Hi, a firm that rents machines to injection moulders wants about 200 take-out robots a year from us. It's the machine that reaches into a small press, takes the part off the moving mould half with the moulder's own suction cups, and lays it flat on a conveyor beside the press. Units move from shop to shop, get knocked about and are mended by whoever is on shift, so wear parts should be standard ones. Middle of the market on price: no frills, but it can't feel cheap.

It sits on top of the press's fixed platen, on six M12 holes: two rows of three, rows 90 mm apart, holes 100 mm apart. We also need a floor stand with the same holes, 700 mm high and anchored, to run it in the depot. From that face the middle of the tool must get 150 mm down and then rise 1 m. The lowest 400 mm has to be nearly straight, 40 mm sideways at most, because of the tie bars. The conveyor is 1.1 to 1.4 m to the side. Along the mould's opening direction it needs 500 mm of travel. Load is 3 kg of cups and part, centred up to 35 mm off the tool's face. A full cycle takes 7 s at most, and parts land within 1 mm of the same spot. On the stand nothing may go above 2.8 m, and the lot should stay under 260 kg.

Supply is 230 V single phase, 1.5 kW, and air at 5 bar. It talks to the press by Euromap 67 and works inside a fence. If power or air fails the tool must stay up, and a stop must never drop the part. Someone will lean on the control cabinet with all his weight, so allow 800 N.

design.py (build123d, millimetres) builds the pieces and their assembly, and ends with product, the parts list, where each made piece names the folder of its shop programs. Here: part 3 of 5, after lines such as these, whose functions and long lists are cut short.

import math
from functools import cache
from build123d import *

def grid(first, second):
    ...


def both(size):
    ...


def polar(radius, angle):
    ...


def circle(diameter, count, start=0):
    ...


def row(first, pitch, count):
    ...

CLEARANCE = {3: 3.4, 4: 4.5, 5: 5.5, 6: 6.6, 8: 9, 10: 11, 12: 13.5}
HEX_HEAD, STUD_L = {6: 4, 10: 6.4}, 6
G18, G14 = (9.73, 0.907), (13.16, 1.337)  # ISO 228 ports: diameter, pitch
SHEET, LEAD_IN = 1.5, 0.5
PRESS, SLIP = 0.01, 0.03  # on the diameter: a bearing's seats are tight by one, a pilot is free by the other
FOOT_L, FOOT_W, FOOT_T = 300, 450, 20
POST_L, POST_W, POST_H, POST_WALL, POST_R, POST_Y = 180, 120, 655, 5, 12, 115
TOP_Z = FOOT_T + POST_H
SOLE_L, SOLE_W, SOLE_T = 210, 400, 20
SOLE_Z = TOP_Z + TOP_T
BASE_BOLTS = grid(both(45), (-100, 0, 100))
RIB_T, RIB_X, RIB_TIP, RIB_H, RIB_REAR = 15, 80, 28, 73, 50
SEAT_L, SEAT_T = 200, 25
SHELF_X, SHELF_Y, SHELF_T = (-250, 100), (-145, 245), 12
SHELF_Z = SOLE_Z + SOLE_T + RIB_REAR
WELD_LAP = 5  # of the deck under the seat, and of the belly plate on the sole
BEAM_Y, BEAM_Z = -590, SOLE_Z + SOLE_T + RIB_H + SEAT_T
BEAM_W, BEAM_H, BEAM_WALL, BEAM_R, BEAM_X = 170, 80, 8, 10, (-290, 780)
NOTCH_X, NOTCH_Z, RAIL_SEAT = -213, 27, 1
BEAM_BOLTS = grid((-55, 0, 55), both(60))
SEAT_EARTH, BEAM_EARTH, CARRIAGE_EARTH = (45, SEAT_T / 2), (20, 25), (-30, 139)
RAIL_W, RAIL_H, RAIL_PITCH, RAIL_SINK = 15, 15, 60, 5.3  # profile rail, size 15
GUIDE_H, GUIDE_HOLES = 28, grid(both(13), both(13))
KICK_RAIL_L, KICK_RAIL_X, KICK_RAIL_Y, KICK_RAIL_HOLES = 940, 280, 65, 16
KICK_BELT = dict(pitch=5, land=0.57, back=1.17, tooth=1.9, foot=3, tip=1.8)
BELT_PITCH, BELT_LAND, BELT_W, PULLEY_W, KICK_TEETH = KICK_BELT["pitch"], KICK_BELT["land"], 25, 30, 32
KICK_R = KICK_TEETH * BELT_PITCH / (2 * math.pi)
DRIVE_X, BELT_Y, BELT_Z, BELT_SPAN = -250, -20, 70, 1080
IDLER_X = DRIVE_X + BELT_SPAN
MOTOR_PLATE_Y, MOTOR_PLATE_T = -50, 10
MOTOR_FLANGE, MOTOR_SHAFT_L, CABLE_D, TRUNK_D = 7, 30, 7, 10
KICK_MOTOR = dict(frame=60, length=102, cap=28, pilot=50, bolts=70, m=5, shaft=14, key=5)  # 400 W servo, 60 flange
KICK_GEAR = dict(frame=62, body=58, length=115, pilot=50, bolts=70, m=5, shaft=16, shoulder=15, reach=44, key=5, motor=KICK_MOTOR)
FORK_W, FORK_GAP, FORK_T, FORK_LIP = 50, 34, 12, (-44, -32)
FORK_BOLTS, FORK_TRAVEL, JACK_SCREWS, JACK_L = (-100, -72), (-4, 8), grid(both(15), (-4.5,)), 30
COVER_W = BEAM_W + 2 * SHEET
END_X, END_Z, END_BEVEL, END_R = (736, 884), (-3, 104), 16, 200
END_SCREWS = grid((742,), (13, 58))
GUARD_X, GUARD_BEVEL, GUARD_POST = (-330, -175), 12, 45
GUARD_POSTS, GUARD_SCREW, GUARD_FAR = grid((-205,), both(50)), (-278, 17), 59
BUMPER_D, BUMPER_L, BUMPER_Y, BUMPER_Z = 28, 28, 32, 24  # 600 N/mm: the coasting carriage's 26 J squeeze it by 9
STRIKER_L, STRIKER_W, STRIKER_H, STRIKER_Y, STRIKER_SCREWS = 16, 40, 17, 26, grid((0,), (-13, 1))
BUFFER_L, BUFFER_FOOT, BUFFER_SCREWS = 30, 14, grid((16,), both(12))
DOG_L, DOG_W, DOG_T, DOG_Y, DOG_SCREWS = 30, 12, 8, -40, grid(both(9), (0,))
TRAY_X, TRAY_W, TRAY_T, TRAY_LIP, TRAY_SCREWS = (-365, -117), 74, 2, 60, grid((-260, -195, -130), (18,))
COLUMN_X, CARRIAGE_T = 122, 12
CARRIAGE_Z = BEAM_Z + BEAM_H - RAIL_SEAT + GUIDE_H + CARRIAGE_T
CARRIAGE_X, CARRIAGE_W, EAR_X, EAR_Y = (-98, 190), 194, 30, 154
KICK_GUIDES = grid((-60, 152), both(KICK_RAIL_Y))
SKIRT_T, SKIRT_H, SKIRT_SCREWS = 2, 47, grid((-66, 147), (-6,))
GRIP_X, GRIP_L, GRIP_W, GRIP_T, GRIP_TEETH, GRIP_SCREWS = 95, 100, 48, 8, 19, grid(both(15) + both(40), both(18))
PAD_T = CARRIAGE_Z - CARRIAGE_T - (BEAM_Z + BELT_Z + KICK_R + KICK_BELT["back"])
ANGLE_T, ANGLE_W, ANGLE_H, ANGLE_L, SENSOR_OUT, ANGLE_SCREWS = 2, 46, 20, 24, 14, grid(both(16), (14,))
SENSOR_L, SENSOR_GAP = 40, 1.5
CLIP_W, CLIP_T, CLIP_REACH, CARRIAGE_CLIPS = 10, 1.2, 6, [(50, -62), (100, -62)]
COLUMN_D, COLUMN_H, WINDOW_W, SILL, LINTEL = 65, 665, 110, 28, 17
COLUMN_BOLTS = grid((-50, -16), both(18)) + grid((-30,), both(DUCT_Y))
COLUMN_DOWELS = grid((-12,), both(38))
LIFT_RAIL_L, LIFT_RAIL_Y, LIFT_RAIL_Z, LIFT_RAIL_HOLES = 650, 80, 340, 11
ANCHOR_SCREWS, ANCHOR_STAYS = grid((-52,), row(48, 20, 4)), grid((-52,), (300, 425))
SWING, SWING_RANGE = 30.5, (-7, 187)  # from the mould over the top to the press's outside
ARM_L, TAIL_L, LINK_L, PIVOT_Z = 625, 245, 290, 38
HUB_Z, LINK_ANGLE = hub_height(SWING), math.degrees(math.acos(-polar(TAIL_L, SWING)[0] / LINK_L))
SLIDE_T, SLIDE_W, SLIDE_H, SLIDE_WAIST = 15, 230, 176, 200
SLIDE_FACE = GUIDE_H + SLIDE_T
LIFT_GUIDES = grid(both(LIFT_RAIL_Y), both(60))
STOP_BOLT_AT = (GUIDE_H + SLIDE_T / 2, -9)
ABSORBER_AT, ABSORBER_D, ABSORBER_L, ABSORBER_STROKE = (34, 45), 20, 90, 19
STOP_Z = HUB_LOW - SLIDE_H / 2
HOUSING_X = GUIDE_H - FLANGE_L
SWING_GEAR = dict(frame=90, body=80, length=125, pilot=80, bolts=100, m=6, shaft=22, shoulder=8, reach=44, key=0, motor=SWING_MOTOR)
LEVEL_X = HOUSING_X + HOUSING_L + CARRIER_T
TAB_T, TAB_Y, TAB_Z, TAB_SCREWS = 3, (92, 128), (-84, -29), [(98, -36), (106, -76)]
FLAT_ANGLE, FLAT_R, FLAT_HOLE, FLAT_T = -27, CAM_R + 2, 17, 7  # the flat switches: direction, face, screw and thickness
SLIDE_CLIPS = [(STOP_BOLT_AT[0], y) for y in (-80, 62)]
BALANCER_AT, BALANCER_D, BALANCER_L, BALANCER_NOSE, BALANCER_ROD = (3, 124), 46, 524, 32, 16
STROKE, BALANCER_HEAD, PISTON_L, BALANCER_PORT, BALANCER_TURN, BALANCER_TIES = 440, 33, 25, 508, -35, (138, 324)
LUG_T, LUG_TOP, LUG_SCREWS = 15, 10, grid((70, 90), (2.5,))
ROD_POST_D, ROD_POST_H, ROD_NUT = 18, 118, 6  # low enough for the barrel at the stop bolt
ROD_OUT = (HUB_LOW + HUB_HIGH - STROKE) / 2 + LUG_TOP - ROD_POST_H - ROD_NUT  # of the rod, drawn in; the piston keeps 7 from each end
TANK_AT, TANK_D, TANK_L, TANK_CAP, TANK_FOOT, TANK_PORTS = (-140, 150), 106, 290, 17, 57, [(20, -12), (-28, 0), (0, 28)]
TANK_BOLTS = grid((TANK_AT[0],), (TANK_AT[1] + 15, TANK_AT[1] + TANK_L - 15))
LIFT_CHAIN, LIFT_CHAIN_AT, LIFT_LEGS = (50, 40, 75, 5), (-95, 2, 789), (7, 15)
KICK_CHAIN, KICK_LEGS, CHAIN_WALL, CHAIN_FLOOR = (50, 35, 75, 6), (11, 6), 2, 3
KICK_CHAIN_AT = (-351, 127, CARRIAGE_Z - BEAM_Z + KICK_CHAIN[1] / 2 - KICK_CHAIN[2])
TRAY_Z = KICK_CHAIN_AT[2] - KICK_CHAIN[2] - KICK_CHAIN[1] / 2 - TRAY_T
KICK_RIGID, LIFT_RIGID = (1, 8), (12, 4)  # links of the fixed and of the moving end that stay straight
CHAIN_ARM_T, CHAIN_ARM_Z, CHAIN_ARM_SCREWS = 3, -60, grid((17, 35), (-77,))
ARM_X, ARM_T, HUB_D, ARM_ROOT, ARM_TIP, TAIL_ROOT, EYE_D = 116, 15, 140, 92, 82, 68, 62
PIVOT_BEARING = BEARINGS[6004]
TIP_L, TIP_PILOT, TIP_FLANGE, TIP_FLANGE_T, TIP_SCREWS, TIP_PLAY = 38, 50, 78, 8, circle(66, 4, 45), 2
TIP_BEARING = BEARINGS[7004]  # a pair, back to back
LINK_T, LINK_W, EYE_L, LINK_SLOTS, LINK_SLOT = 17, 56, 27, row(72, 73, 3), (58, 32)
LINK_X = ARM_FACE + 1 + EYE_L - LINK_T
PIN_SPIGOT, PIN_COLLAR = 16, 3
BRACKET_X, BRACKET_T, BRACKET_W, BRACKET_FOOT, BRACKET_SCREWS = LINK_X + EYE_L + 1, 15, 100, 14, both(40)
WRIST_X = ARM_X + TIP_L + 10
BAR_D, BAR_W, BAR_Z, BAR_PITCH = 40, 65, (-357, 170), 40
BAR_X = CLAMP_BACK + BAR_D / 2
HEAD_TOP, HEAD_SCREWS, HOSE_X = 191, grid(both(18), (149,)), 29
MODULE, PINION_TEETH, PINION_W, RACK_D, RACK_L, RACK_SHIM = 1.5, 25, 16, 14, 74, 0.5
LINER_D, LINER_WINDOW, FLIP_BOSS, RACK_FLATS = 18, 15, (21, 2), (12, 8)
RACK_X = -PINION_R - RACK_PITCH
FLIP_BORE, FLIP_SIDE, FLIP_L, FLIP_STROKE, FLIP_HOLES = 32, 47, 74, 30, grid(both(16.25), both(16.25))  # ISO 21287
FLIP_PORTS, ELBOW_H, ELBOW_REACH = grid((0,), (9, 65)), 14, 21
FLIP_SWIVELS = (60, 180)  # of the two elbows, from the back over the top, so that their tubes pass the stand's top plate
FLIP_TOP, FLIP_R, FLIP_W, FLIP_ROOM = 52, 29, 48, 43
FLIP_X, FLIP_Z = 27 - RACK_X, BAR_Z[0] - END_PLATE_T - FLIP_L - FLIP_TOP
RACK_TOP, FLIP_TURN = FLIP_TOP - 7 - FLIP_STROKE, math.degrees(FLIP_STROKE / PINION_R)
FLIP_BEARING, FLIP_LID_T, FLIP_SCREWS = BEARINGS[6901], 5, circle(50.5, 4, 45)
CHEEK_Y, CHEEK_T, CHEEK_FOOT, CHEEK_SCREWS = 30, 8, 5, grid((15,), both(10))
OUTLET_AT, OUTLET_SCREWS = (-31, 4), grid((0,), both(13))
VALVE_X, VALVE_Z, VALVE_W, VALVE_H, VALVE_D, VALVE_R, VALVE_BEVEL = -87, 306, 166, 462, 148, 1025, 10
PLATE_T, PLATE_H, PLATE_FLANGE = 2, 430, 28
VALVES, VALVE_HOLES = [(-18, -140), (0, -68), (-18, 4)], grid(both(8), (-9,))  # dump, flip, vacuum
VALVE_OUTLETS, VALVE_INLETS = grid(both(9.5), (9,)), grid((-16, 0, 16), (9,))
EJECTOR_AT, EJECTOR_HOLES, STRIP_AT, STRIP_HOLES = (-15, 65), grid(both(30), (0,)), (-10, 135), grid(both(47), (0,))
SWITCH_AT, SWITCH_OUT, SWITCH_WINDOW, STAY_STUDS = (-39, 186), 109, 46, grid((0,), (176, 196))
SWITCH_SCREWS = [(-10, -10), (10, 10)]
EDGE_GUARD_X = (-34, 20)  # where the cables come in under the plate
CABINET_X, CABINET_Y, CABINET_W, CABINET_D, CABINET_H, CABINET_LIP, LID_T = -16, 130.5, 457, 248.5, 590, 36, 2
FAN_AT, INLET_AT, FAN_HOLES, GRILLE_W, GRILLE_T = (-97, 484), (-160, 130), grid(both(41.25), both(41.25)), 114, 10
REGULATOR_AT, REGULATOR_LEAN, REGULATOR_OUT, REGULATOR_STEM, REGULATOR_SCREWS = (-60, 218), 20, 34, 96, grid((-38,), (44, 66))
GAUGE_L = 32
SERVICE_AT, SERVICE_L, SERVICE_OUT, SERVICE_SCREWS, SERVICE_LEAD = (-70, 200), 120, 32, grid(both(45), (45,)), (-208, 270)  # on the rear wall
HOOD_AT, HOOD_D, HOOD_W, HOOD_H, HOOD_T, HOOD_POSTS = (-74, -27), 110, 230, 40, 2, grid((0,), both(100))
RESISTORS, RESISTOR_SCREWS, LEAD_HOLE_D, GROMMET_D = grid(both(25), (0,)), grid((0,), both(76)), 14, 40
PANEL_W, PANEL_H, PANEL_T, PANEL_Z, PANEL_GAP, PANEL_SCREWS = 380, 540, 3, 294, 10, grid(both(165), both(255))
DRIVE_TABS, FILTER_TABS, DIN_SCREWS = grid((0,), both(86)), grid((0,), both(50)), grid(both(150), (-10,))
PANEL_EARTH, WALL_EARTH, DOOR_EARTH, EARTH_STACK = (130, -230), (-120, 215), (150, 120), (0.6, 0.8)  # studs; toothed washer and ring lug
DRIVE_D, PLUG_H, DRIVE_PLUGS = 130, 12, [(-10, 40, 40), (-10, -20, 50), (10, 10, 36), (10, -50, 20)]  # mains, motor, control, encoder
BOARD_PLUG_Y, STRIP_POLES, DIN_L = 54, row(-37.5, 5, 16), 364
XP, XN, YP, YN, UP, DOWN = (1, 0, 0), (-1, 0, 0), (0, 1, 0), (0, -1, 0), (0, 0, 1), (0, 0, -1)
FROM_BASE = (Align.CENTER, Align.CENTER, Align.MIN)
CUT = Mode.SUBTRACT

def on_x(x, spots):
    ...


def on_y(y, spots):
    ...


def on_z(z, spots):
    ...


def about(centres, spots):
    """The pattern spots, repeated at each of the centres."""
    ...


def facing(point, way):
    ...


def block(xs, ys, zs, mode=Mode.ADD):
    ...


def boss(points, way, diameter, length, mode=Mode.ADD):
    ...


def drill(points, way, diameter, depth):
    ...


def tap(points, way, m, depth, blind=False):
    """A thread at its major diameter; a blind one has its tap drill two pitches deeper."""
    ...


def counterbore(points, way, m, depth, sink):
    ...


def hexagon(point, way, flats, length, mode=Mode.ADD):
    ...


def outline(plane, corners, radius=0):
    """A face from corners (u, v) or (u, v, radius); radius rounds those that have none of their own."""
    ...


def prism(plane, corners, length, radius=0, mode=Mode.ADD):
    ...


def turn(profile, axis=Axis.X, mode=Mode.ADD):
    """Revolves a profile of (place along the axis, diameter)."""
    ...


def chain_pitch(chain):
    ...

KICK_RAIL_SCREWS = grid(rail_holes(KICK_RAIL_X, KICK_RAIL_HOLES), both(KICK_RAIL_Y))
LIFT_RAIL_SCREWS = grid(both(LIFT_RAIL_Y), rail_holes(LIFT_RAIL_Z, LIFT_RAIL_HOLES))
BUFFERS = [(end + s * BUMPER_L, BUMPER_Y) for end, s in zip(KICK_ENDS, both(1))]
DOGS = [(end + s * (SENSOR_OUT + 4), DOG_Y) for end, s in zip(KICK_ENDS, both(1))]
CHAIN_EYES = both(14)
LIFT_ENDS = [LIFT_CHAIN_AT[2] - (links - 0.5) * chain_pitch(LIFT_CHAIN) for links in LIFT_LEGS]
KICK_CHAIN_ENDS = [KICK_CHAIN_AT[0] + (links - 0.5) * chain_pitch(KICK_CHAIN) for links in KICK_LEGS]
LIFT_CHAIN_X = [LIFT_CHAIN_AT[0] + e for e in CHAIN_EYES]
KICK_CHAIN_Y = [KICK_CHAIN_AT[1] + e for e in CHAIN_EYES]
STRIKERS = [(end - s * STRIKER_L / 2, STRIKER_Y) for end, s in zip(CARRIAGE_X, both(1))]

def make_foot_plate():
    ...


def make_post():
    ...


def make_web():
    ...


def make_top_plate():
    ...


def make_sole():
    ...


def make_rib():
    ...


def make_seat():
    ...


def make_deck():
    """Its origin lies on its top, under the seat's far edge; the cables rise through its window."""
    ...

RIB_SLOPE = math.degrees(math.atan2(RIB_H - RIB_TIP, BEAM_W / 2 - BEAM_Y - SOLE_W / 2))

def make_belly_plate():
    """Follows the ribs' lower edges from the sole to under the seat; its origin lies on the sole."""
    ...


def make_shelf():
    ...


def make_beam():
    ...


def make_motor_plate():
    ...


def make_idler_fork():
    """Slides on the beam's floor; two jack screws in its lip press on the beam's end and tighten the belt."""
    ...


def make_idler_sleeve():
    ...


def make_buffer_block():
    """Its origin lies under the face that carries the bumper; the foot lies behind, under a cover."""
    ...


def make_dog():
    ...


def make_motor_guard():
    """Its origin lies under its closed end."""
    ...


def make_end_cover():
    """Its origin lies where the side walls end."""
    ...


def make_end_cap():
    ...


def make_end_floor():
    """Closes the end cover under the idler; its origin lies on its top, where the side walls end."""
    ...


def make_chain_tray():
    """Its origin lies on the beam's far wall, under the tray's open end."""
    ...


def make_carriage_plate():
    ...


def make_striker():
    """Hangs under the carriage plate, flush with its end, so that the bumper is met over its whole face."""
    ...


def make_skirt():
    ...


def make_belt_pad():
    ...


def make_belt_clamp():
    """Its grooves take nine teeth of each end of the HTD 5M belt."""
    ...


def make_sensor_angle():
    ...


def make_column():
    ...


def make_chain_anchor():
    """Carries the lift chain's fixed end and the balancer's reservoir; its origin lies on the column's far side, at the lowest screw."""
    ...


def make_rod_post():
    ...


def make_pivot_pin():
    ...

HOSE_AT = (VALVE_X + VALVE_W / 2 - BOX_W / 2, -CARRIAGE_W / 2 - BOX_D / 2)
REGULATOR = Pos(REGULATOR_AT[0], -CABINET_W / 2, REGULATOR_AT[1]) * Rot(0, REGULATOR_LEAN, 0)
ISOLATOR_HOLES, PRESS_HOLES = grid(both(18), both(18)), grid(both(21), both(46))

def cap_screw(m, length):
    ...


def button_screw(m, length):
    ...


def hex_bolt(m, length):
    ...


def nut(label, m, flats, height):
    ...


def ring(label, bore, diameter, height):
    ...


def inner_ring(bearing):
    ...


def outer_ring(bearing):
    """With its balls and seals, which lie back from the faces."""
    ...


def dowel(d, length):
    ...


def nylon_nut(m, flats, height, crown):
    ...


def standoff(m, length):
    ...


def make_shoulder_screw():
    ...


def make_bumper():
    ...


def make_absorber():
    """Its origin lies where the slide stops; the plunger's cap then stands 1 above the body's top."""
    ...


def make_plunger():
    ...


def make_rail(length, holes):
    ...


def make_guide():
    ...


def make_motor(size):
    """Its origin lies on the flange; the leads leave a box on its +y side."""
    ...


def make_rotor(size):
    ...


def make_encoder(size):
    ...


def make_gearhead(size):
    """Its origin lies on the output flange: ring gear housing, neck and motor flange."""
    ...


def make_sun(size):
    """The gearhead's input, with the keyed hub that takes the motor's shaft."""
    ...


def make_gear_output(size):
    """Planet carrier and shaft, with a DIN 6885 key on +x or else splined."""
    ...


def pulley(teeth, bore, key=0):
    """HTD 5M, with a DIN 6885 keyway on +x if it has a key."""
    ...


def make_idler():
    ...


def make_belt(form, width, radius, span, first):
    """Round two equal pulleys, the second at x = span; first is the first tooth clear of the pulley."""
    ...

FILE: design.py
@cache
def make_chain_link(size, end=0):
    """From its eye, at the origin, to its pin along y; it bends toward +z. The first (-1) and the last (1) link have a floor to be screwed by."""
    pitch, w, h = chain_pitch(size), size[0] / 2, size[1] / 2
    with BuildPart() as link:
        for x, own, other, last in (((w - CHAIN_WALL, w), 0, pitch, -1), ((w - 2 * CHAIN_WALL, w - CHAIN_WALL - 0.1), pitch, 0, 1)):
            with BuildSketch(Plane.YZ) as plate:
                add(outline(Plane.XY, [(0.4, -h), (pitch - 0.4, -h), (pitch - 0.4, 0), (0.7 * pitch, h), (0.3 * pitch, h), (0.4, 0)]))
                with Locations((own, 0)):
                    if end != last:
                        Circle(h - 0.2)
                with Locations((other, 0)):
                    if end != -last:
                        Circle(h, mode=CUT)
            for s in both(1):
                extrude(Pos(s * x[0], 0, 0) * plate.sketch, x[1] - x[0], dir=(s, 0, 0))
        for s in both(1):
            block((s * (w - CHAIN_WALL - 0.1), s * (w - CHAIN_WALL)), (0.4 * pitch, 0.6 * pitch), (-h, 3 - h))
            if end != 1:
                boss([(s * (w - CHAIN_WALL - 0.1), pitch, 0)], (s, 0, 0), 10, CHAIN_WALL)
            if not end:
                block(both(w), (0.3 * pitch, 0.7 * pitch), (s * (h - 2), s * h))
        if end != -1:
            drill([(-w, 0, 0)], XP, 10.2, 2 * w)
        if end:
            block(both(w - CHAIN_WALL * 2), (0.2 * pitch, 0.8 * pitch), (end * (h - CHAIN_FLOOR), end * h))
            drill(on_z(end * h, grid(CHAIN_EYES, (pitch / 2,))), (0, 0, -end), CLEARANCE[5], CHAIN_FLOOR)
    return link.part


def make_chain_leg(size, count, end):
    """The links at the fixed (-1) or the moving (1) end, which the bow never reaches."""
    pitch, w = chain_pitch(size), size[0] / 2
    with BuildPart() as leg:
        for k in range(count):
            add(Pos(0, k * pitch, 0) * make_chain_link(size, end * (k == (count - 1) * (end > 0))))
        for s, y in grid(both(1), row(pitch, pitch, count - 1)):
            boss([(s * (w - CHAIN_WALL), y, 0)], (s, 0, 0), 11, CHAIN_WALL / 2)
    return leg.part


def chain_links(size, legs, travel=0):
    """Eye (y, z) and heading of each link, from the fixed leg at +y over the bow, which points up, to the moving leg, which has risen by travel."""
    radius, pitch, top = size[2], chain_pitch(size), travel / 2

    def track(s):
        bent = min(max(s, 0), math.pi * radius)
        y, z = polar(radius, math.degrees(bent / radius))
        return y, top + z - abs(s - bent)

    for _ in range(6):
        s = -legs[1] * pitch - top
        pins = [track(s)]
        for _ in range(sum(legs) + size[3]):
            for _ in range(8):
                s += pitch - math.dist(track(s), pins[-1])
            pins.append(track(s))
        top += (travel - legs[0] * pitch - pins[-1][1]) / 2
    return [(a, math.degrees(math.atan2(b[1] - a[1], b[0] - a[0])) % 360) for a, b in zip(pins, pins[1:])]


# Air parts, bought


def make_balancer():
    """Its origin lies on the shoulder of its M32 x 2 nose."""
    d, top = BALANCER_D, BALANCER_L
    with BuildPart() as barrel:
        turn([(-22, BALANCER_ROD + 0.06), (-22, BALANCER_NOSE), (0, BALANCER_NOSE), (0, d), (30, d), (30, d - 2), (top - 26, d - 2), (top - 26, d), (top - 1, d), (top, d - 2), (top, 0),
              (top - 8, 0), (top - 8, 14), (BALANCER_HEAD + PISTON_L + STROKE, 14), (BALANCER_HEAD + PISTON_L + STROKE, 40), (BALANCER_HEAD, 40), (BALANCER_HEAD, BALANCER_ROD + 0.06)], Axis.Z)
        block(both(9), (d / 2 - 2, d / 2), (BALANCER_PORT - 9, BALANCER_PORT + 9))
        drill([(0, d / 2, BALANCER_PORT)], YN, G14[0], 9)
        drill([(0, d / 2, BALANCER_PORT)], YN, 9, d / 2)
        drill([(0, d / 2, 15)], YN, 9, 12)  # the lower chamber breathes here
        drill([(0, 14, 11)], UP, 9, BALANCER_HEAD)
    return barrel.part


def make_balancer_rod():
    piston = ROD_NUT + ROD_OUT + BALANCER_HEAD + STROKE
    with BuildPart() as rod:
        turn([(-16, 0), (-16, 12), (ROD_NUT, 12), (ROD_NUT, BALANCER_ROD), (piston, BALANCER_ROD), (piston, 39.9), (piston + PISTON_L, 39.9), (piston + PISTON_L, 0)], Axis.Z)
    return rod.part


def make_reservoir():
    """Its origin lies under the end with the ports; its feet stand on -y."""
    feet = [z - TANK_AT[1] for _, z in TANK_BOLTS]
    with BuildPart() as tank:
        Cylinder(TANK_D / 2, TANK_L, align=FROM_BASE)
        for z in feet:
            block(both(15), (-TANK_FOOT, 0), (z - 15, z + 15))
        drill([(0, 0, TANK_CAP + 8)], UP, TANK_D - 6, TANK_L - 2 * TANK_CAP - 16)
        drill(on_z(0, TANK_PORTS), UP, G14[0], TANK_CAP + 8)
        tap(on_y(-TANK_FOOT, grid((0,), feet)), YP, 8, 14)
    return tank.part


def make_pressure_switch():
    with BuildPart() as switch:
        boss([(0, 0, 0)], DOWN, G14[0], 6)
        hexagon((0, 0, 0), UP, 19, 12)
        boss([(0, 0, 0)], UP, 18, 42)
    return switch.part

def make_flip_cylinder():
    """ISO 21287, with a centring boss; its origin lies on the rod's end face, and its ports on -x."""
    half = FLIP_SIDE / 2
    with BuildPart() as body:
        with BuildSketch():
            RectangleRounded(FLIP_SIDE, FLIP_SIDE, 5)
            with Locations(*grid((half,), both(7)), *grid(both(7), both(half))):
                Circle(2.6, mode=CUT)  # sensor grooves
        extrude(amount=FLIP_L)
        boss([(0, 0, 0)], DOWN, FLIP_BOSS[0] - SLIP, FLIP_BOSS[1])
        drill([(0, 0, 15)], DOWN, 12.06, 15 + FLIP_BOSS[1])
        drill([(0, 0, 15)], UP, FLIP_BORE, FLIP_STROKE + 14)
        drill(on_z(0, FLIP_HOLES), UP, 5.2, FLIP_L)
        drill(on_x(-half, FLIP_PORTS), XP, G18[0], 7)
        drill(on_x(-half, FLIP_PORTS), XP, 3, 14)
        drill(on_z(FLIP_PORTS[0][1], [(-12, 0)]), UP, 3, FLIP_PORTS[1][1] - FLIP_PORTS[0][1])
    return body.part


def make_flip_piston():
    """Its origin lies on the rod's end."""
    piston = FLIP_TOP - RACK_TOP - RACK_SHIM + 15
    with BuildPart() as rod:
        turn([(0, 8), (0, 12), (piston, 12), (piston, FLIP_BORE - 0.1), (piston + 14, FLIP_BORE - 0.1), (piston + 14, 0), (14, 0), (14, 8)], Axis.Z)
        for s in both(1):
            block(both(6), (5 * s, 6 * s), (0, 4.5), CUT)  # for a spanner
    return rod.part


def make_elbow(thread, sockets=(XP,), tube=6):
    """Push-in elbow; with two sockets it is a tee, and with one that points up a straight fitting."""
    centre, body = (0, 0, ELBOW_H), tube + 6
    with BuildPart() as elbow:
        boss([(0, 0, 0)], DOWN, thread[0], 6)
        hexagon((0, 0, 0), UP, max(round(thread[0]) + 3, body + 1), 5)
        boss([(0, 0, 5)], UP, body + 0.4, ELBOW_H + body / 2 - 4.2)
        for way in sockets:
            boss([centre], way, body, ELBOW_REACH - 3)
            boss([centre], way, body - 2, ELBOW_REACH)
            drill([centre], way, tube, ELBOW_REACH)
        drill([(0, 0, -6)], UP, tube - 1.5, ELBOW_H + 6)
    return elbow.part


def make_port_plug(height):
    """G1/8: a low one is a blanking plug, a tall one a sintered silencer."""
    with BuildPart() as plug:
        boss([(0, 0, 0)], DOWN, G18[0], 6)
        hexagon((0, 0, 0), UP, 12, 3)
        boss([(0, 0, 0)], UP, 9, height)
    return plug.part


def make_valve(coils=(1,)):
    """G1/8: outlets on +y, supply and exhausts on -y, a coil and its plug on +x or on both ends."""
    with BuildPart() as valve:
        block(both(30), both(13.5), (0, 18))
        for s in coils:
            block((-35 * s, 68 * s), both(12.5), (0.3, 17.7))
            block((43 * s, 68 * s), (12.5, 38.5), (1, 17))
        drill(on_z(0, VALVE_HOLES), UP, 3.3, 18)
        drill(on_y(13.5, VALVE_OUTLETS), YN, G18[0], 8)
        drill(on_y(-13.5, VALVE_INLETS), YP, G18[0], 8)
    return valve.part


def make_ejector():
    with BuildPart() as ejector:
        block(both(36), both(6), (0, 6))
        block(both(22), both(11), (0, 24))
        boss([(0, 11, 12)], YP, 16, 30)  # silencer
        drill(on_z(24, grid((-13, 0, 13), (0,))), DOWN, 6, 12)  # air in; vacuum to the switch and to the tool
        drill(on_z(0, EJECTOR_HOLES), UP, CLEARANCE[4], 6)
    return ejector.part


def make_outlet_block():
    with BuildPart() as outlet:
        with BuildSketch():
            RectangleRounded(24, 36, 2)
        extrude(amount=14)
        counterbore(on_z(14, OUTLET_SCREWS), DOWN, 3, 14, 4)
        drill(on_z(14, grid(both(5.5), both(5))), DOWN, 4, 9)  # for the cups' tubes
        drill([(-12, 0, 7)], XP, 6, 19)
    return outlet.part


def make_vacuum_switch():
    with BuildPart() as switch:
        with BuildSketch():
            RectangleRounded(30, 30, 2)
        extrude(amount=25)
        block(both(11), (-4, 11), (24.4, 25), CUT)  # display
        boss(on_z(25, grid((-8, 0, 8), (-9.5,))), UP, 5, 0.8)
        boss([(0, 0, 0)], DOWN, 12, 10)
        drill([(0, 0, -10)], UP, 6, 10)
        tap(on_z(0, SWITCH_SCREWS), UP, 3, 5)
    return switch.part


def make_service_unit():
    """Shut-off, filter with regulator, and pressure switch, in a row along x; its origin lies on the wall, behind the ports."""
    half, out = SERVICE_L / 2, SERVICE_OUT
    with BuildPart() as unit:
        block(both(half - 5), (-20, 55), (0, 2))
        block(both(half), both(20), (out - 20, out + 20))
        block(both(22), both(10), (0, out))
        turn([(-105, 0), (-105, 10), (-90, 10), (-85, 36), (20, 36), (20, 30), (65, 28), (65, 0)], Axis((0, 0, out), YP))
        boss([(-40, 20, out)], YP, 30, 14)  # the shut-off's knob takes a padlock
        block((29, 51), (20, 36), (out - 11, out + 11))
        drill(on_z(0, SERVICE_SCREWS), UP, CLEARANCE[5], 2)
        for s in both(1):
            drill([(half * s, 0, out)], (-s, 0, 0), G14[0], 10)
    return unit.part


def make_regulator():
    """With its wall bracket; its origin lies on the wall, behind the ports."""
    y = -REGULATOR_OUT
    with BuildPart() as body:
        block(both(24), (y - 20, y + 20), (-20, 18))
        turn([(-28, 0), (-28, 26), (-20, 34), (18, 34), (18, 60), (34, 60), (34, 48), (48, 42), (48, 34), (82, 30), (82, 18), (88, 18), (88, 8), (REGULATOR_STEM + 8, 8), (REGULATOR_STEM + 8, 0)],
             Axis((0, y, 0), UP))
        block((-46, -10), (-2, 0), (36, 74))
        block((-30, -10), (y - 10, 0), (50, 52))
        drill(on_y(0, REGULATOR_SCREWS), YN, CLEARANCE[5], 2)
        for s in both(1):
            drill([(24 * s, y, 0)], (-s, 0, 0), G14[0], 10)
        drill([(0, y - 20, 0)], YP, G18[0], 10)
    return body.part


def make_regulator_handle():
    with BuildPart() as handle:
        prism(Plane.XZ.offset(-6), [(-7, 0), (7, 0), (8, 7), (21, 10, 2), (21, 17, 2), (-21, 17, 2), (-21, 10, 2), (-8, 7)], 12)
        drill([(0, 0, 0)], UP, 8, 8)
    return handle.part


def make_gauge():
    with BuildPart() as gauge:
        turn([(-8, 0), (-8, G18[0]), (0, G18[0]), (0, 13), (12, 13), (12, 37), (14, 41), (GAUGE_L + 2, 41), (GAUGE_L + 2, 36), (GAUGE_L, 36), (GAUGE_L, 0)], Axis.Z)
    return gauge.part


def make_dial():
    with BuildPart() as dial:
        Cylinder(18, 1, align=FROM_BASE)
        prism(Plane.XY.offset(1), [(-4, -1), (14, 0), (-4, 1)], 0.4)
    return dial.part


# Electrical parts, bought


def make_sensor():
    with BuildPart() as sensor:
        turn([(0, 0), (0, 8), (SENSOR_L, 8), (SENSOR_L, 5), (SENSOR_L + 6, 5), (SENSOR_L + 6, 0)], Axis.Z)
    return sensor.part


def make_flat_switch():
    """Its origin lies under its face, which looks along -y."""
    with BuildPart() as switch:
        block(both(6), (0, 28), (0, FLAT_T))
        drill([(0, FLAT_HOLE, 0)], UP, 3.2, FLAT_T)
    return switch.part


def make_clip(d):
    """P-clip; its origin lies under its screw, and the cable runs along x."""
    r = d / 2 + CLIP_T
    with BuildPart() as clip:
        boss([(-CLIP_W / 2, CLIP_REACH + d / 2, r)], XP, 2 * r, CLIP_W)
        block(both(CLIP_W / 2), (-5, CLIP_REACH + d / 2), (0, 2 * CLIP_T))
        drill([(-CLIP_W / 2, CLIP_REACH + d / 2, r)], XP, d, CLIP_W)
        drill([(0, 0, 0)], UP, CLEARANCE[4], 2 * CLIP_T)
    return clip.part


def make_gland(thread, flats, height, bore):
    """A gland or conduit fitting: thread below its origin, hexagon and cap nut above."""
    with BuildPart() as gland:
        hexagon((0, 0, 0), UP, flats, 7)
        turn([(-13, bore), (-13, thread), (7, thread), (7, flats - 3), (12, flats - 3), (12, flats + 2), (height - 4, flats + 2), (height, flats - 2), (height, bore)], Axis.Z)
        drill([(0, 0, 0)], UP, bore, 7)
    return gland.part


def make_round_socket():
    with BuildPart() as socket:
        add(make_gland(16, 19, 18, 8))
        boss([(0, 0, -10)], UP, 8, 20)  # contact insert
    return socket.part


def make_grommet(hole, bore, wall):
    with BuildPart() as grommet:
        turn([(-3, bore), (-3, hole + 4), (0, hole + 6), (0, hole), (wall, hole), (wall, hole + 6), (wall + 3, hole + 4), (wall + 3, bore)], Axis.Z)
    return grommet.part


def make_edge_guard():
    """Its origin lies on the sheet's edge, at its back."""
    with BuildPart() as guard:
        prism(Plane.YZ.offset(EDGE_GUARD_X[0]), [(2, 8), (2, -2.5), (-PLATE_T - 2, -2.5), (-PLATE_T - 2, 8)], EDGE_GUARD_X[1] - EDGE_GUARD_X[0], 1.5)
        block(EDGE_GUARD_X, (-PLATE_T, 0), (0, 8), CUT)
    return guard.part


def make_ring_lug():
    """Its barrel points along y."""
    with BuildPart() as lug:
        Cylinder(5, EARTH_STACK[1], align=FROM_BASE)
        block(both(2.2), (0, 9), (0, EARTH_STACK[1]))
        boss([(0, 8, 2.5)], YP, 5.4, 9)
        drill([(0, 9, 2.5)], YP, 4, 8)
        drill([(0, 0, 0)], UP, 5.3, EARTH_STACK[1])
    return lug.part


def make_plug_pair():
    """The motor's lead and the extension, mated."""
    with BuildPart() as plugs:
        block(both(20), both(7), both(7))
        block((-4, 10), both(8), both(8))
        block((-6, 6), both(3), (8, 10))  # latch
        drill([(-20, 0, 0), (14, 0, 0)], XP, CABLE_D, 6)
    return plugs.part


def make_terminal_strip():
    with BuildPart() as strip:
        block(both(53), both(10), (0, 6))
        block(both(41), both(12), (0, 18))
        drill(on_z(18, grid(STRIP_POLES, both(6))), DOWN, 3.2, 6)
        drill(on_z(0, STRIP_HOLES), UP, CLEARANCE[4], 6)
    return strip.part


def make_servo_drive(width):
    w = width / 2
    with BuildPart() as drive:
        block(both(w), both(93), (0, 3))
        block(both(w), both(78), (0, DRIVE_D))
        for x in row(3 - w, 5, 3):
            block((x, x + 3), both(78), (8, 80), CUT)  # heat sink
        block((2, w - 3), (52, 68), (DRIVE_D - 1, DRIVE_D), CUT)  # display
        for x, y, length in DRIVE_PLUGS:
            block((x - 6, x + 6), (y - length / 2, y + length / 2), (DRIVE_D, DRIVE_D + PLUG_H))
        drill(on_z(0, DRIVE_TABS), UP, CLEARANCE[4], 3)
    return drive.part


def make_filter():
    with BuildPart() as unit:
        block(both(15), both(56), (0, 1))
        block(both(22), both(42), (0, 30))
        for y in both(42):
            block(both(15), (y - 2, y + 2), (14, 26))
        drill(on_z(0, FILTER_TABS), UP, CLEARANCE[4], 1)
    return unit.part


def make_din_rail():
    """EN 60715, 35 x 7.5."""
    half = [(13.5, 0), (13.5, 6.5), (17.5, 6.5), (17.5, 7.5), (12.5, 7.5), (12.5, 1)]
    with BuildPart() as rail:
        prism(Plane.YZ.offset(-DIN_L / 2), half + [(-y, z) for y, z in half[::-1]], DIN_L)
        drill(on_z(0, [(x, 0) for x, _ in DIN_SCREWS]), UP, CLEARANCE[4], 1)
    return rail.part


def make_din_unit(width, height, depth, poles):
    """Switchgear that clips on the rail, with a row of terminals on each shoulder."""
    h = height / 2
    half = [(17.5, 7.5), (17.5, 6.5), (16.9, 6.5), (17.5, 4), (19, 4), (19, 7.5), (h, 7.5), (h, 0.7 * depth), (22, 0.7 * depth), (22, depth)]
    with BuildPart() as unit:
        prism(Plane.YZ.offset(-width / 2), half + [(-y, z) for y, z in half[::-1]], width)
        drill(on_z(0.7 * depth, grid(row(width / poles / 2 - width / 2, width / poles, poles), both(h - 6))), DOWN, 4, 6)
    return unit.part


def make_grille():
    with BuildPart() as grille:
        with BuildSketch():
            RectangleRounded(GRILLE_W, GRILLE_W, 4)
        extrude(amount=GRILLE_T)
        for x, y in ((49, 36), (36, 49)):
            block(both(x), both(y), (0, 5), CUT)  # room of the filter mat
        for y in row(-44, 8, 12):
            block(both(49 if abs(abs(y) - 41) > 6 else 36), (y - 2.2, y + 2.2), (5, GRILLE_T), CUT)
        tap(on_z(0, FAN_HOLES), UP, 4, GRILLE_T - 1)
    return grille.part


def make_fan():
    with BuildPart() as fan:
        with BuildSketch():
            RectangleRounded(92, 92, 5)
            Circle(44, mode=CUT)
            Circle(17)
        extrude(amount=25)
        with PolarLocations(30, 4, 45):
            Box(32, 4, 3, align=FROM_BASE)
        with Locations((0, 0, 14)), PolarLocations(28, 7):
            Box(26, 1.5, 20, rotation=(50, 0, 0))
        drill(on_z(0, FAN_HOLES), UP, CLEARANCE[4], 25)
    return fan.part


def make_resistor():
    with BuildPart() as resistor:
        block(both(20), both(82), (0, 2))
        block(both(20), both(68), (0, 20))
        drill(on_z(0, RESISTOR_SCREWS), UP, CLEARANCE[4], 2)
    return resistor.part


def make_stop_button():
    with BuildPart() as button:
        turn([(-18, 0), (-18, 22), (0, 22), (0, 29.5), (11, 29.5), (11, 20), (26, 20), (26, 40), (35, 40), (39, 30), (39, 0)], Axis.Z)
    return button.part


def make_stop_contacts():
    with BuildPart() as contacts:
        boss([(0, 0, 0)], UP, 29, 18)
        block(both(15), both(21), (18, 45))
        drill([(0, 0, 0)], UP, 22, 17)
    return contacts.part


def make_isolator():
    """Behind the wall; its origin lies on the wall's inside."""
    with BuildPart() as switch:
        block(both(24), both(24), (0, 8))
        block(both(21), both(21), (0, 55))
        tap(on_z(0, ISOLATOR_HOLES), UP, 4, 8)
        boss([(0, 0, 0)], DOWN, 6, SHEET + 3)
    return switch.part


def make_isolator_front():
    with BuildPart() as front:
        block(both(24), both(24), (0, 4))
        boss([(0, 0, 4)], UP, 30, 8)
        block(both(4), both(19), (4, 28))
        drill([(-4, 11, 20)], XP, 8, 8)  # for a padlock
        drill(on_z(0, ISOLATOR_HOLES), UP, CLEARANCE[4], 4)
        drill([(0, 0, 0)], UP, 6, 4)
    return front.part


def make_press_socket():
    """Euromap 67: two 25-pole inserts side by side, in a size 32 A bulkhead housing."""
    with BuildPart() as socket:
        block(both(28), both(51), (0, 4))
        block(both(23.5), both(36.5), (-18, 0))
        block(both(27), both(40), (0, 28))
        block(both(24), both(37), (12, 28), CUT)
        drill(on_z(0, PRESS_HOLES), UP, CLEARANCE[4], 4)
    return socket.part



FLOOR = Location()
BEAM = Pos(0, BEAM_Y, BEAM_Z)
KICK_AXIS = BEAM * Plane((DRIVE_X, MOTOR_PLATE_Y, BELT_Z), XP, YP).location
KICK_FLANGE = KICK_AXIS * Pos(0, 0, -KICK_GEAR["length"])
PULLEY_END = KICK_GEAR["shoulder"] + PULLEY_W
FORK = BEAM * Pos(IDLER_X, BELT_Y, BEAM_WALL)
IDLER = BEAM * facing((IDLER_X, BELT_Y - PULLEY_W / 2, BELT_Z), YP)
CARRIAGE = Pos(COLUMN_X, BEAM_Y, CARRIAGE_Z)
KICK_ANGLES = [CARRIAGE * Pos(x, DOG_Y, -ANGLE_H) * Rot(0, 0, a) for x, a in zip(CARRIAGE_X, (180, 0))]
HUB = CARRIAGE * Pos(0, 0, HUB_Z)
HOUSING = HUB * Pos(HOUSING_X, 0, 0)
SWING_AXIS = HOUSING * Plane.YZ.location
SWING_FLANGE = SWING_AXIS * Pos(0, 0, -SWING_GEAR["length"])
TABS = [HUB * Pos(SLIDE_FACE + TAB_T, 0, 0) * Rot(0, 0, 180), HUB * Pos(SLIDE_FACE, 0, 0)]
FLAT_SWITCHES = [HUB * Rot(a, 0, 0) * Plane((SLIDE_FACE + TAB_T, FLAT_R, 0), DOWN, XP).location for a in (180 - FLAT_ANGLE, FLAT_ANGLE)]
ABSORBER = CARRIAGE * Pos(*ABSORBER_AT, STOP_Z)
TANK = CARRIAGE * Pos(TANK_AT[0], CARRIAGE_W / 2 + CHAIN_ARM_T + TANK_FOOT, TANK_AT[1])
LUG = HUB * Pos(*BALANCER_AT, LUG_TOP - LUG_T)
BALANCER = LUG * Pos(0, 0, LUG_T) * Rot(0, 0, BALANCER_TURN)
ROD_POST = CARRIAGE * Pos(*BALANCER_AT, 0)
ARM = HUB * Pos(ARM_X, 0, 0) * Rot(SWING, 0, 0)
TIP = ARM * Pos(0, ARM_L, 0)
WRIST = HUB * Pos(WRIST_X, *polar(ARM_L, SWING))
TIP_AXIS = WRIST * Plane((LEVEL_X - WRIST_X, 0, 0), UP, XP).location
LINK = CARRIAGE * Pos(LINK_X, 0, PIVOT_Z) * Rot(LINK_ANGLE, 0, 0)
BRACKET = CARRIAGE * Pos(BRACKET_X, 0, PIVOT_Z)
LOW_PIN, TAIL_PIN = BRACKET * Rot(0, 0, 180), ARM * Pos(ARM_T, -TAIL_L, 0)
CAPS = [LINK * Rot(0, 0, 180), LINK * Pos(LINK_T, LINK_L, 0)]
END_PLATE = WRIST * Pos(BAR_X, 0, BAR_Z[0])
FLIP = WRIST * Pos(FLIP_X, 0, FLIP_Z)
FLIP_CYLINDER, RACK = FLIP * Pos(RACK_X, 0, FLIP_TOP) * Rot(0, 0, 90), FLIP * Pos(RACK_X, 0, RACK_TOP)
CHEEKS = [FLIP * Rot(a, 0, 0) * Pos(0, CHEEK_Y, 0) for a in (0, 180)]
OUTLET = FLIP * Plane((OUTLET_AT[0], -FLIP_W / 2, OUTLET_AT[1]), XP, YN).location
VALVE_PLATE = CARRIAGE * Pos(VALVE_X, -CARRIAGE_W / 2, VALVE_Z)
HOSE_PLATE, WRIST_CAP = CARRIAGE * Pos(*HOSE_AT, COLUMN_H), WRIST * Pos(HOSE_X, 0, HEAD_TOP)
CABINET = Pos(CABINET_X, CABINET_Y, SHELF_Z + SHELF_T)
ROOF = CABINET * Pos(*HOOD_AT, CABINET_H)
PANEL = CABINET * Pos(PANEL_GAP + PANEL_T - CABINET_D, 0, PANEL_Z)
AIR_SET = CABINET * REGULATOR
SERVICE = CABINET * Plane((-CABINET_D, *SERVICE_AT), YN, XN).location
GAUGE = AIR_SET * facing((0, -REGULATOR_OUT - 20, 0), YN)


def on_valve_plate(spot, out=PLATE_T):
    return VALVE_PLATE * Plane((spot[0], -out, spot[1]), XP, YN).location


def on_panel(spot, out=0):
    return PANEL * Plane((out, *spot), YP, XP).location


def on_wall(side, spot, inside=False):
    """On the cabinet's near (-1) or far (1) wall, with z pointing away from the sheet."""
    way = -side if inside else side
    return CABINET * Plane((spot[0], side * (CABINET_W / 2 - SHEET * inside), spot[1]), (-way, 0, 0), (0, way, 0)).location


def at(frames, points, way=UP):
    """Places at the points of one frame or of several, with z along way."""
    return [frame * facing(p, way) for frame in (frames if isinstance(frames, list) else [frames]) for p in points]


def along_x(frames, xs):
    return at(frames, [(x, 0, 0) for x in xs], XP)


def port(frame, point, way, socket):
    return frame * Plane(point, socket, way).location


VALVE_AT, EJECTOR, STRIP = [on_valve_plate(spot) for spot in VALVES], on_valve_plate(EJECTOR_AT), on_valve_plate(STRIP_AT)
SWITCH = on_valve_plate(SWITCH_AT, SWITCH_OUT)
VALVE_ELBOWS = [port(VALVE_AT[k], (x, y, 9), (0, y, 0), UP) for k, x, y in ((0, -9.5, 13.5), (1, 0, -13.5), (1, -9.5, 13.5), (1, 9.5, 13.5), (2, 0, -13.5), (2, 9.5, 13.5))]
VALVE_TEE = port(VALVE_AT[0], (0, -13.5, 9), YN, UP)
FLIP_ELBOWS = [port(FLIP_CYLINDER, p, XN, (0, *polar(1, a))) for p, a in zip(on_x(-FLIP_SIDE / 2, FLIP_PORTS), FLIP_SWIVELS)]
BALANCER_ELBOW = port(BALANCER, (0, BALANCER_D / 2, BALANCER_PORT), YP, DOWN)
AIR_TEE, AIR_OUTLET = (port(AIR_SET, (24 * s, -REGULATOR_OUT, 0), (s, 0, 0), DOWN) for s in both(1))
AIR_ELBOWS = [AIR_OUTLET, *[port(SERVICE, (s * SERVICE_L / 2, 0, SERVICE_OUT), (s, 0, 0), YN) for s in both(1)]]  # the works' air comes in by the second
TANK_OUTLET, TANK_INLET, TANK_SWITCH = (port(TANK, p, DOWN, XP) for p in on_z(0, TANK_PORTS))
KICK_SENSORS = [angle * Pos(SENSOR_OUT, 0, BEAM_Z + BEAM_H + DOG_T + SENSOR_GAP + ANGLE_H - CARRIAGE_Z) for angle in KICK_ANGLES]
CLIPS = [port(CARRIAGE, p, UP, XP) for p in on_z(0, CARRIAGE_CLIPS)] + [port(HUB, p, UP, YN) for p in on_z(SLIDE_H / 2, SLIDE_CLIPS)]
LIFT_CHAIN_EYES = [grid(LIFT_CHAIN_X, (z,)) for z in LIFT_ENDS]
LIFT_CHAIN_FLOORS = [LIFT_CHAIN_AT[1] + s * LIFT_CHAIN[2] + LIFT_CHAIN[1] / 2 for s in both(1)]
KICK_CHAIN_EYES = [grid((x,), KICK_CHAIN_Y) for x in KICK_CHAIN_ENDS]
LIFT_LINKS = [CARRIAGE * Pos(*LIFT_CHAIN_AT) * Pos(0, *eye) * Rot(angle, 0, 0) for eye, angle in chain_links(LIFT_CHAIN, LIFT_LEGS)]
KICK_LINKS = [port(BEAM, KICK_CHAIN_AT, XN, YP) * Pos(0, *eye) * Rot(angle, 0, 0) for eye, angle in chain_links(KICK_CHAIN, KICK_LEGS)]
DIN_UNITS = {"Breaker": (-160, 36, 85, 70, 2), "Contactor": (-117, 45, 77, 86, 4), "Safety relay": (-58, 67.5, 99, 114, 12), "Brake relay": (-14, 16, 80, 75, 2),
             "Mould relay": (5, 18, 80, 75, 2), "Terminal row": (70, 104, 50, 45, 20), "Power supply": (152, 40, 125, 121, 4)}  # place, sizes, poles
EARTH_STUDS = [on_panel(PANEL_EARTH), on_wall(1, WALL_EARTH, True), port(CABINET, (0, *DOOR_EARTH), XN, DOWN)]
EARTH_SCREWS = [port(BEAM, (x, BEAM_W / 2, z - below), YP, DOWN) for (x, z), below in ((SEAT_EARTH, SEAT_T), (BEAM_EARTH, 0))]
CARRIAGE_LUG = port(CARRIAGE, (*CARRIAGE_EARTH, 0), UP, XP)
BUFFER_AT = [BEAM * Pos(*spot, BEAM_H) * Rot(0, 0, a) for spot, a in zip(BUFFERS, (180, 0))]
PLUG_PAIRS = [BEAM * Pos(x, y, z) * Rot(0, 0, 45) for x, y, z in ((-132, -68, -22), (-152, -60, -32))]

FITTED = {}


def rolling(axis, links, rigid):
    """Body and place of each link between a cable chain's legs."""
    return [(f"{axis} chain {k}", place) for k, place in enumerate(links[rigid[0]:-rigid[1]], 1)]


KICK_ROLLING, LIFT_ROLLING = rolling("kick", KICK_LINKS, KICK_RIGID), rolling("lift", LIFT_LINKS, LIFT_RIGID)


def on_din_rail(name):
    return make_din_unit(*DIN_UNITS[name][1:]), on_panel((DIN_UNITS[name][0], DIN_SCREWS[0][1]))


def fit(body, name, piece, places):
    """The copies of a piece, noted with the body that carries them."""
    places = places if isinstance(places, list) else [places]
    FITTED.setdefault(name, []).extend((body, place, piece.label) for place in places)
    return [place * piece for place in places]


if __name__ == "__main__":
    washer = {m: ring(f"ISO7089 M{m}", *sizes) for m, sizes in {3: (3.2, 7, 0.5), 5: (5.3, 10, 1), 8: (8.4, 16, 1.6)}.items()}
    m4_lock_nut, earth_washer, earth_lug = nylon_nut(4, 7, 3.2, 5), ring("", 5.3, 10, EARTH_STACK[0]), make_ring_lug()
    m4_nut, m5_nut, sensor_nut = nut("ISO4032 M4", 4, 7, 3.2), nut("ISO4032 M5", 5, 8, 4.7), nut("ISO4035 M8x1", 8, 13, 4)
    pin_washer, pin_seats = ring("", 8.4, 23, 4), (PIN_COLLAR, PIN_COLLAR + PIVOT_BEARING[2])
    tip_seats, flip_seats = (0, TIP_L - TIP_BEARING[2]), [(0, y, 0) for y in (-PINION_W / 2 - 1 - FLIP_BEARING[2], PINION_W / 2 + 1)]
    elbow, pin, conduit_end, bumper, lead_clip, round_socket = make_elbow(G18), make_pivot_pin(), make_gland(25, 35, 40, 20), make_bumper(), make_clip(4), make_round_socket()
    assembly = Compound(children=[
        *fit("frame", "Foot plate", make_foot_plate(), FLOOR),  # Foot plate
        *fit("frame", "Post", make_post(), [Pos(0, y, FOOT_T) for y in both(POST_Y)]),  # Post
        *fit("frame", "Web", make_web(), Pos(0, 0, FOOT_T)),  # Web
        *fit("frame", "Top plate", make_top_plate(), Pos(0, 0, TOP_Z)),  # Top plate
        *fit("frame", "Sole", make_sole(), Pos(0, 0, SOLE_Z)),  # Sole
        *fit("frame", "Rib", make_rib(), [Pos(x, 0, SOLE_Z + SOLE_T) for x in (-RIB_X - RIB_T, RIB_X)]),  # Rib
        *fit("frame", "Seat", make_seat(), BEAM * Pos(0, 0, -SEAT_T)),  # Seat
        *fit("frame", "Deck", make_deck(), BEAM * Pos(0, BEAM_W / 2, -SEAT_T)),  # Deck
        *fit("frame", "Belly plate", make_belly_plate(), Pos(0, WELD_LAP - SOLE_W / 2, SOLE_Z + SOLE_T) * Rot(-RIB_SLOPE, 0, 0)),  # Belly plate
        *fit("frame", "Shelf", make_shelf(), Pos(0, 0, SHELF_Z)),  # Shelf
        *fit("frame", "Base bolt", cap_screw(12, 40), at(FLOOR, on_z(SOLE_Z + SOLE_T, BASE_BOLTS))),  # Base bolt
        *fit("frame", "Beam", make_beam(), BEAM),  # Beam
        *fit("frame", "Motor plate", make_motor_plate(), BEAM * Pos(DRIVE_X, MOTOR_PLATE_Y, BELT_Z)),  # Motor plate
        *fit("frame", "Beam washer", washer[8], at(BEAM, on_z(-SEAT_T, BEAM_BOLTS), DOWN)),  # Beam washer
        *fit("frame", "Beam bolt", cap_screw(8, 35), at(BEAM, on_z(-SEAT_T - 1.6, BEAM_BOLTS), DOWN)),  # Beam bolt
        *fit("frame", "Kick rail", make_rail(KICK_RAIL_L, KICK_RAIL_HOLES), [BEAM * Pos(KICK_RAIL_X, y, BEAM_H - RAIL_SEAT) for y in both(KICK_RAIL_Y)]),  # Kick rail
        *fit("carriage", "Kick guide", make_guide(), [CARRIAGE * Pos(*spot, -CARRIAGE_T - GUIDE_H) for spot in KICK_GUIDES]),  # Kick guide
        *fit("frame", "Kick rail screw", cap_screw(4, 16), at(BEAM, on_z(BEAM_H - RAIL_SEAT + RAIL_H - RAIL_SINK, KICK_RAIL_SCREWS))),  # Kick rail screw
        *fit("frame", "Kick gearhead", make_gearhead(KICK_GEAR), KICK_AXIS),  # Kick gearhead
        *fit("kick rotor", "Kick sun", make_sun(KICK_GEAR), KICK_AXIS),  # Kick sun
        *fit("kick pulley", "Kick output", make_gear_output(KICK_GEAR), KICK_AXIS),  # Kick output
        *fit("frame", "Kick gearhead screw", cap_screw(5, 20), at(KICK_AXIS, on_z(MOTOR_PLATE_T, circle(KICK_GEAR["bolts"], 4, 45)))),  # Kick gearhead screw
        *fit("frame", "Kick motor", make_motor(KICK_MOTOR), KICK_FLANGE),  # Kick motor
        *fit("kick rotor", "Kick rotor", make_rotor(KICK_MOTOR), KICK_FLANGE),  # Kick rotor
        *fit("frame", "Kick encoder", make_encoder(KICK_MOTOR), KICK_FLANGE * Pos(0, 0, -KICK_MOTOR["length"])),  # Kick encoder
        *fit("frame", "Kick motor screw", cap_screw(5, 16), at(KICK_FLANGE, on_z(-MOTOR_FLANGE, circle(KICK_MOTOR["bolts"], 4, 45)), DOWN)),  # Kick motor screw
        *fit("kick pulley", "Drive pulley", pulley(KICK_TEETH, KICK_GEAR["shaft"] + 0.02, KICK_GEAR["key"]), KICK_AXIS * Pos(0, 0, KICK_GEAR["shoulder"])),  # Drive pulley
        *fit("kick pulley", "Drive pulley washer", ring("", 5.3, 25, 1.5), KICK_AXIS * Pos(0, 0, PULLEY_END)),  # Drive pulley washer

        *fit("kick pulley", "Drive pulley screw", cap_screw(5, 12), KICK_AXIS * Pos(0, 0, PULLEY_END + 1.5)),  # Drive pulley screw
        *fit("frame", "Idler fork", make_idler_fork(), FORK),  # Idler fork
        *fit("idler", "Idler", make_idler(), IDLER),  # Idler
        *fit("idler", "Idler outer ring", outer_ring(6001), [IDLER * Pos(0, 0, z) for z in (0, PULLEY_W - 8)]),  # Idler outer ring
        *fit("frame", "Idler inner ring", inner_ring(6001), [IDLER * Pos(0, 0, z) for z in (0, PULLEY_W - 8)]),  # Idler inner ring
        *fit("frame", "Idler sleeve", make_idler_sleeve(), IDLER * Pos(0, 0, 8)),  # Idler sleeve
        *fit("frame", "Idler shim", ring("", 12.1, 18, 2), [IDLER * Pos(0, 0, z) for z in (-2, PULLEY_W)]),  # Idler shim
        *fit("frame", "Idler axle", make_shoulder_screw(), at(IDLER, [(0, 0, (PULLEY_W - FORK_W) / 2)], DOWN)),  # Idler axle
        *fit("frame", "Idler nut", nut("ISO4032 M10", 10, 16, 8.4), IDLER * Pos(0, 0, (PULLEY_W + FORK_W) / 2)),  # Idler nut
        *fit("frame", "Fork washer", washer[8], at(FORK, on_z(-BEAM_WALL, grid(FORK_BOLTS, (0,))), DOWN)),  # Fork washer
        *fit("frame", "Fork bolt", cap_screw(8, 20), at(FORK, on_z(-BEAM_WALL - 1.6, grid(FORK_BOLTS, (0,))), DOWN)),  # Fork bolt
        *fit("frame", "Fork jack screw", cap_screw(5, JACK_L), at(FORK, on_x(BEAM_X[1] + JACK_L - IDLER_X, JACK_SCREWS), XP)),  # Fork jack screw
        *fit("frame", "Kick belt", make_belt(KICK_BELT, BELT_W, KICK_R, BELT_SPAN, 10 + (COLUMN_X + GRIP_X - DRIVE_X) % BELT_PITCH), KICK_AXIS * Pos(0, 0, BELT_Y - MOTOR_PLATE_Y)),  # Kick belt
        *fit("frame", "Buffer block", make_buffer_block(), BUFFER_AT),  # Buffer block
        *fit("frame", "Buffer screw", cap_screw(6, 20), at(BUFFER_AT, on_z(BUFFER_FOOT, BUFFER_SCREWS))),  # Buffer screw
        *fit("frame", "Rear bumper", bumper, at(BUFFER_AT[0], [(0, 0, BUMPER_Z)], XN)),  # Rear bumper
        *fit("frame", "Front bumper", bumper, at(BUFFER_AT[1], [(0, 0, BUMPER_Z)], XN)),  # Front bumper
        *fit("frame", "Dog", make_dog(), [BEAM * Pos(*spot, BEAM_H) for spot in DOGS]),  # Dog
        *fit("frame", "Dog screw", cap_screw(4, 10), at(BEAM, on_z(BEAM_H + DOG_T - 4.5, about(DOGS, DOG_SCREWS)))),  # Dog screw
        *fit("frame", "Guard post", standoff(5, GUARD_POST), at(BEAM, on_z(BEAM_H, GUARD_POSTS))),  # Guard post
        *fit("frame", "Motor guard", make_motor_guard(), BEAM * Pos(GUARD_X[0], 0, 0)),  # Motor guard
        *fit("frame", "Guard screw", button_screw(5, 8), at(BEAM, on_z(BEAM_H + GUARD_POST + SHEET, GUARD_POSTS)) + at(BEAM, on_y(-COVER_W / 2, [GUARD_SCREW]), YN)),  # Guard screw
        *fit("frame", "End cover", make_end_cover(), BEAM * Pos(END_X[1], 0, 0)),  # End cover
        *fit("frame", "End cap", make_end_cap(), BEAM * Pos(END_X[1], 0, 0)),  # End cap
        *fit("frame", "End floor", make_end_floor(), BEAM * Pos(END_X[1], 0, END_Z[0])),  # End floor
        *fit("frame", "End cover screw", button_screw(5, 8), [p for s in both(1) for p in at(BEAM, on_y(s * COVER_W / 2, END_SCREWS), (0, s, 0))]),  # End cover screw
        *fit("frame", "Chain tray", make_chain_tray(), BEAM * Pos(TRAY_X[0], BEAM_W / 2, TRAY_Z)),  # Chain tray
        *fit("frame", "Tray screw", button_screw(5, 10), at(BEAM, on_y(BEAM_W / 2 + TRAY_T, TRAY_SCREWS), YP)),  # Tray screw

        *fit("carriage", "Carriage plate", make_carriage_plate(), CARRIAGE),  # Carriage plate
        *fit("carriage", "Striker", make_striker(), at(CARRIAGE, on_z(-CARRIAGE_T - STRIKER_H, STRIKERS))),  # Striker
        *fit("carriage", "Striker screw", cap_screw(6, 20), at(CARRIAGE, on_z(6.5 - CARRIAGE_T - STRIKER_H, about(STRIKERS, STRIKER_SCREWS)), DOWN)),  # Striker screw
        *fit("carriage", "Kick guide screw", cap_screw(4, 12), at(CARRIAGE, on_z(-4.5, about(KICK_GUIDES, GUIDE_HOLES)))),  # Kick guide screw
        *fit("carriage", "Belt pad", make_belt_pad(), CARRIAGE * Pos(GRIP_X, BELT_Y, -CARRIAGE_T - PAD_T)),  # Belt pad
        *fit("carriage", "Belt clamp", make_belt_clamp(), BEAM * Pos(COLUMN_X + GRIP_X, BELT_Y, BELT_Z + KICK_R - BELT_LAND)),  # Belt clamp
        *fit("carriage", "Belt clamp screw", cap_screw(5, 25), at(CARRIAGE, on_z(-5.5, about([(GRIP_X, BELT_Y)], GRIP_SCREWS)))),  # Belt clamp screw
        *fit("carriage", "Skirt", make_skirt(), CARRIAGE * Pos(0, -CARRIAGE_W / 2, 0)),  # Skirt
        *fit("carriage", "Skirt screw", button_screw(5, 10), at(CARRIAGE, on_y(-CARRIAGE_W / 2 - SKIRT_T, SKIRT_SCREWS), YN)),  # Skirt screw
        *fit("carriage", "Sensor angle", make_sensor_angle(), KICK_ANGLES),  # Sensor angle
        *fit("carriage", "Angle screw", cap_screw(4, 10), at(KICK_ANGLES, on_x(ANGLE_T, ANGLE_SCREWS), XP)),  # Angle screw
        *fit("carriage", "Proximity switch", make_sensor(), KICK_SENSORS),  # Proximity switch
        *fit("carriage", "Switch nut", sensor_nut, at(KICK_ANGLES, [(SENSOR_OUT, 0, ANGLE_T)]) + at(KICK_ANGLES, [(SENSOR_OUT, 0, 0)], DOWN)),  # Switch nut
        *fit("carriage", "Lead clip", lead_clip, CLIPS[:2]),  # Lead clip
        *fit("slide", "Lead clip", lead_clip, CLIPS[2]),  # Lead clip
        *fit("slide", "Tube clip", make_clip(10), CLIPS[3]),  # Tube clip
        *fit("carriage", "Clip screw", button_screw(4, 8), at(CLIPS[:2], [(0, 0, 2 * CLIP_T)])),  # Clip screw
        *fit("slide", "Clip screw", button_screw(4, 8), at(CLIPS[2:], [(0, 0, 2 * CLIP_T)])),  # Clip screw
        *fit("carriage", "Column dowel", dowel(8, 20), at(CARRIAGE, on_z(-10, COLUMN_DOWELS))),  # Column dowel
        *fit("carriage", "Column", make_column(), CARRIAGE),  # Column
        *fit("carriage", "Column bolt", cap_screw(8, 40), at(CARRIAGE, on_z(SILL, COLUMN_BOLTS))),  # Column bolt
        *fit("carriage", "Lift rail", make_rail(LIFT_RAIL_L, LIFT_RAIL_HOLES), [port(CARRIAGE, (0, y, LIFT_RAIL_Z), XP, UP) for y in both(LIFT_RAIL_Y)]),  # Lift rail
        *fit("slide", "Lift guide", make_guide(), [port(HUB, p, XP, UP) for p in on_x(0, LIFT_GUIDES)]),  # Lift guide
        *fit("carriage", "Lift rail screw", cap_screw(4, 20), at(CARRIAGE, on_x(RAIL_H - RAIL_SINK, LIFT_RAIL_SCREWS), XP)),  # Lift rail screw
        *fit("carriage", "Stop bolt", hex_bolt(10, 65), CARRIAGE * Pos(*STOP_BOLT_AT, STOP_Z - HEX_HEAD[10])),  # Stop bolt
        *fit("carriage", "Stop nut", nut("ISO4035 M10", 10, 16, 5), CARRIAGE * Pos(*STOP_BOLT_AT, 0)),  # Stop nut
        *fit("carriage", "Shock absorber", make_absorber(), ABSORBER),  # Shock absorber
        *fit("plunger", "Plunger", make_plunger(), ABSORBER),  # Plunger
        *fit("carriage", "Absorber nut", nut("", ABSORBER_D, 27, 6), at(CARRIAGE, on_z(0, [ABSORBER_AT])) + at(CARRIAGE, on_z(-CARRIAGE_T, [ABSORBER_AT]), DOWN)),  # Absorber nut
        *fit("carriage", "Chain anchor", make_chain_anchor(), CARRIAGE * Pos(ANCHOR_SCREWS[0][0], CARRIAGE_W / 2, ANCHOR_SCREWS[0][1])),  # Chain anchor
        *fit("carriage", "Anchor screw", cap_screw(5, 10), at(CARRIAGE, on_y(CARRIAGE_W / 2 + CHAIN_ARM_T, ANCHOR_SCREWS + ANCHOR_STAYS), YP)),  # Anchor screw
        *fit("carriage", "Air reservoir", make_reservoir(), TANK),  # Air reservoir
        *fit("carriage", "Reservoir bolt", cap_screw(8, 12), at(CARRIAGE, on_y(CARRIAGE_W / 2, TANK_BOLTS), YN)),  # Reservoir bolt
        *fit("carriage", "Reservoir outlet", make_elbow(G14, (UP,), 10), TANK_OUTLET),  # Reservoir outlet
        *fit("carriage", "Check valve", make_elbow(G14, (UP,)), TANK_INLET),  # Check valve
        *fit("carriage", "Pressure switch", make_pressure_switch(), TANK_SWITCH),  # Pressure switch
        *fit("carriage", "Rod post", make_rod_post(), ROD_POST),  # Rod post
        *fit("carriage", "Rod post screw", cap_screw(10, 25), at(ROD_POST, [(0, 0, -CARRIAGE_T)], DOWN)),  # Rod post screw
        *fit("carriage", "Balancer rod", make_balancer_rod(), ROD_POST * Pos(0, 0, ROD_POST_H)),  # Balancer rod
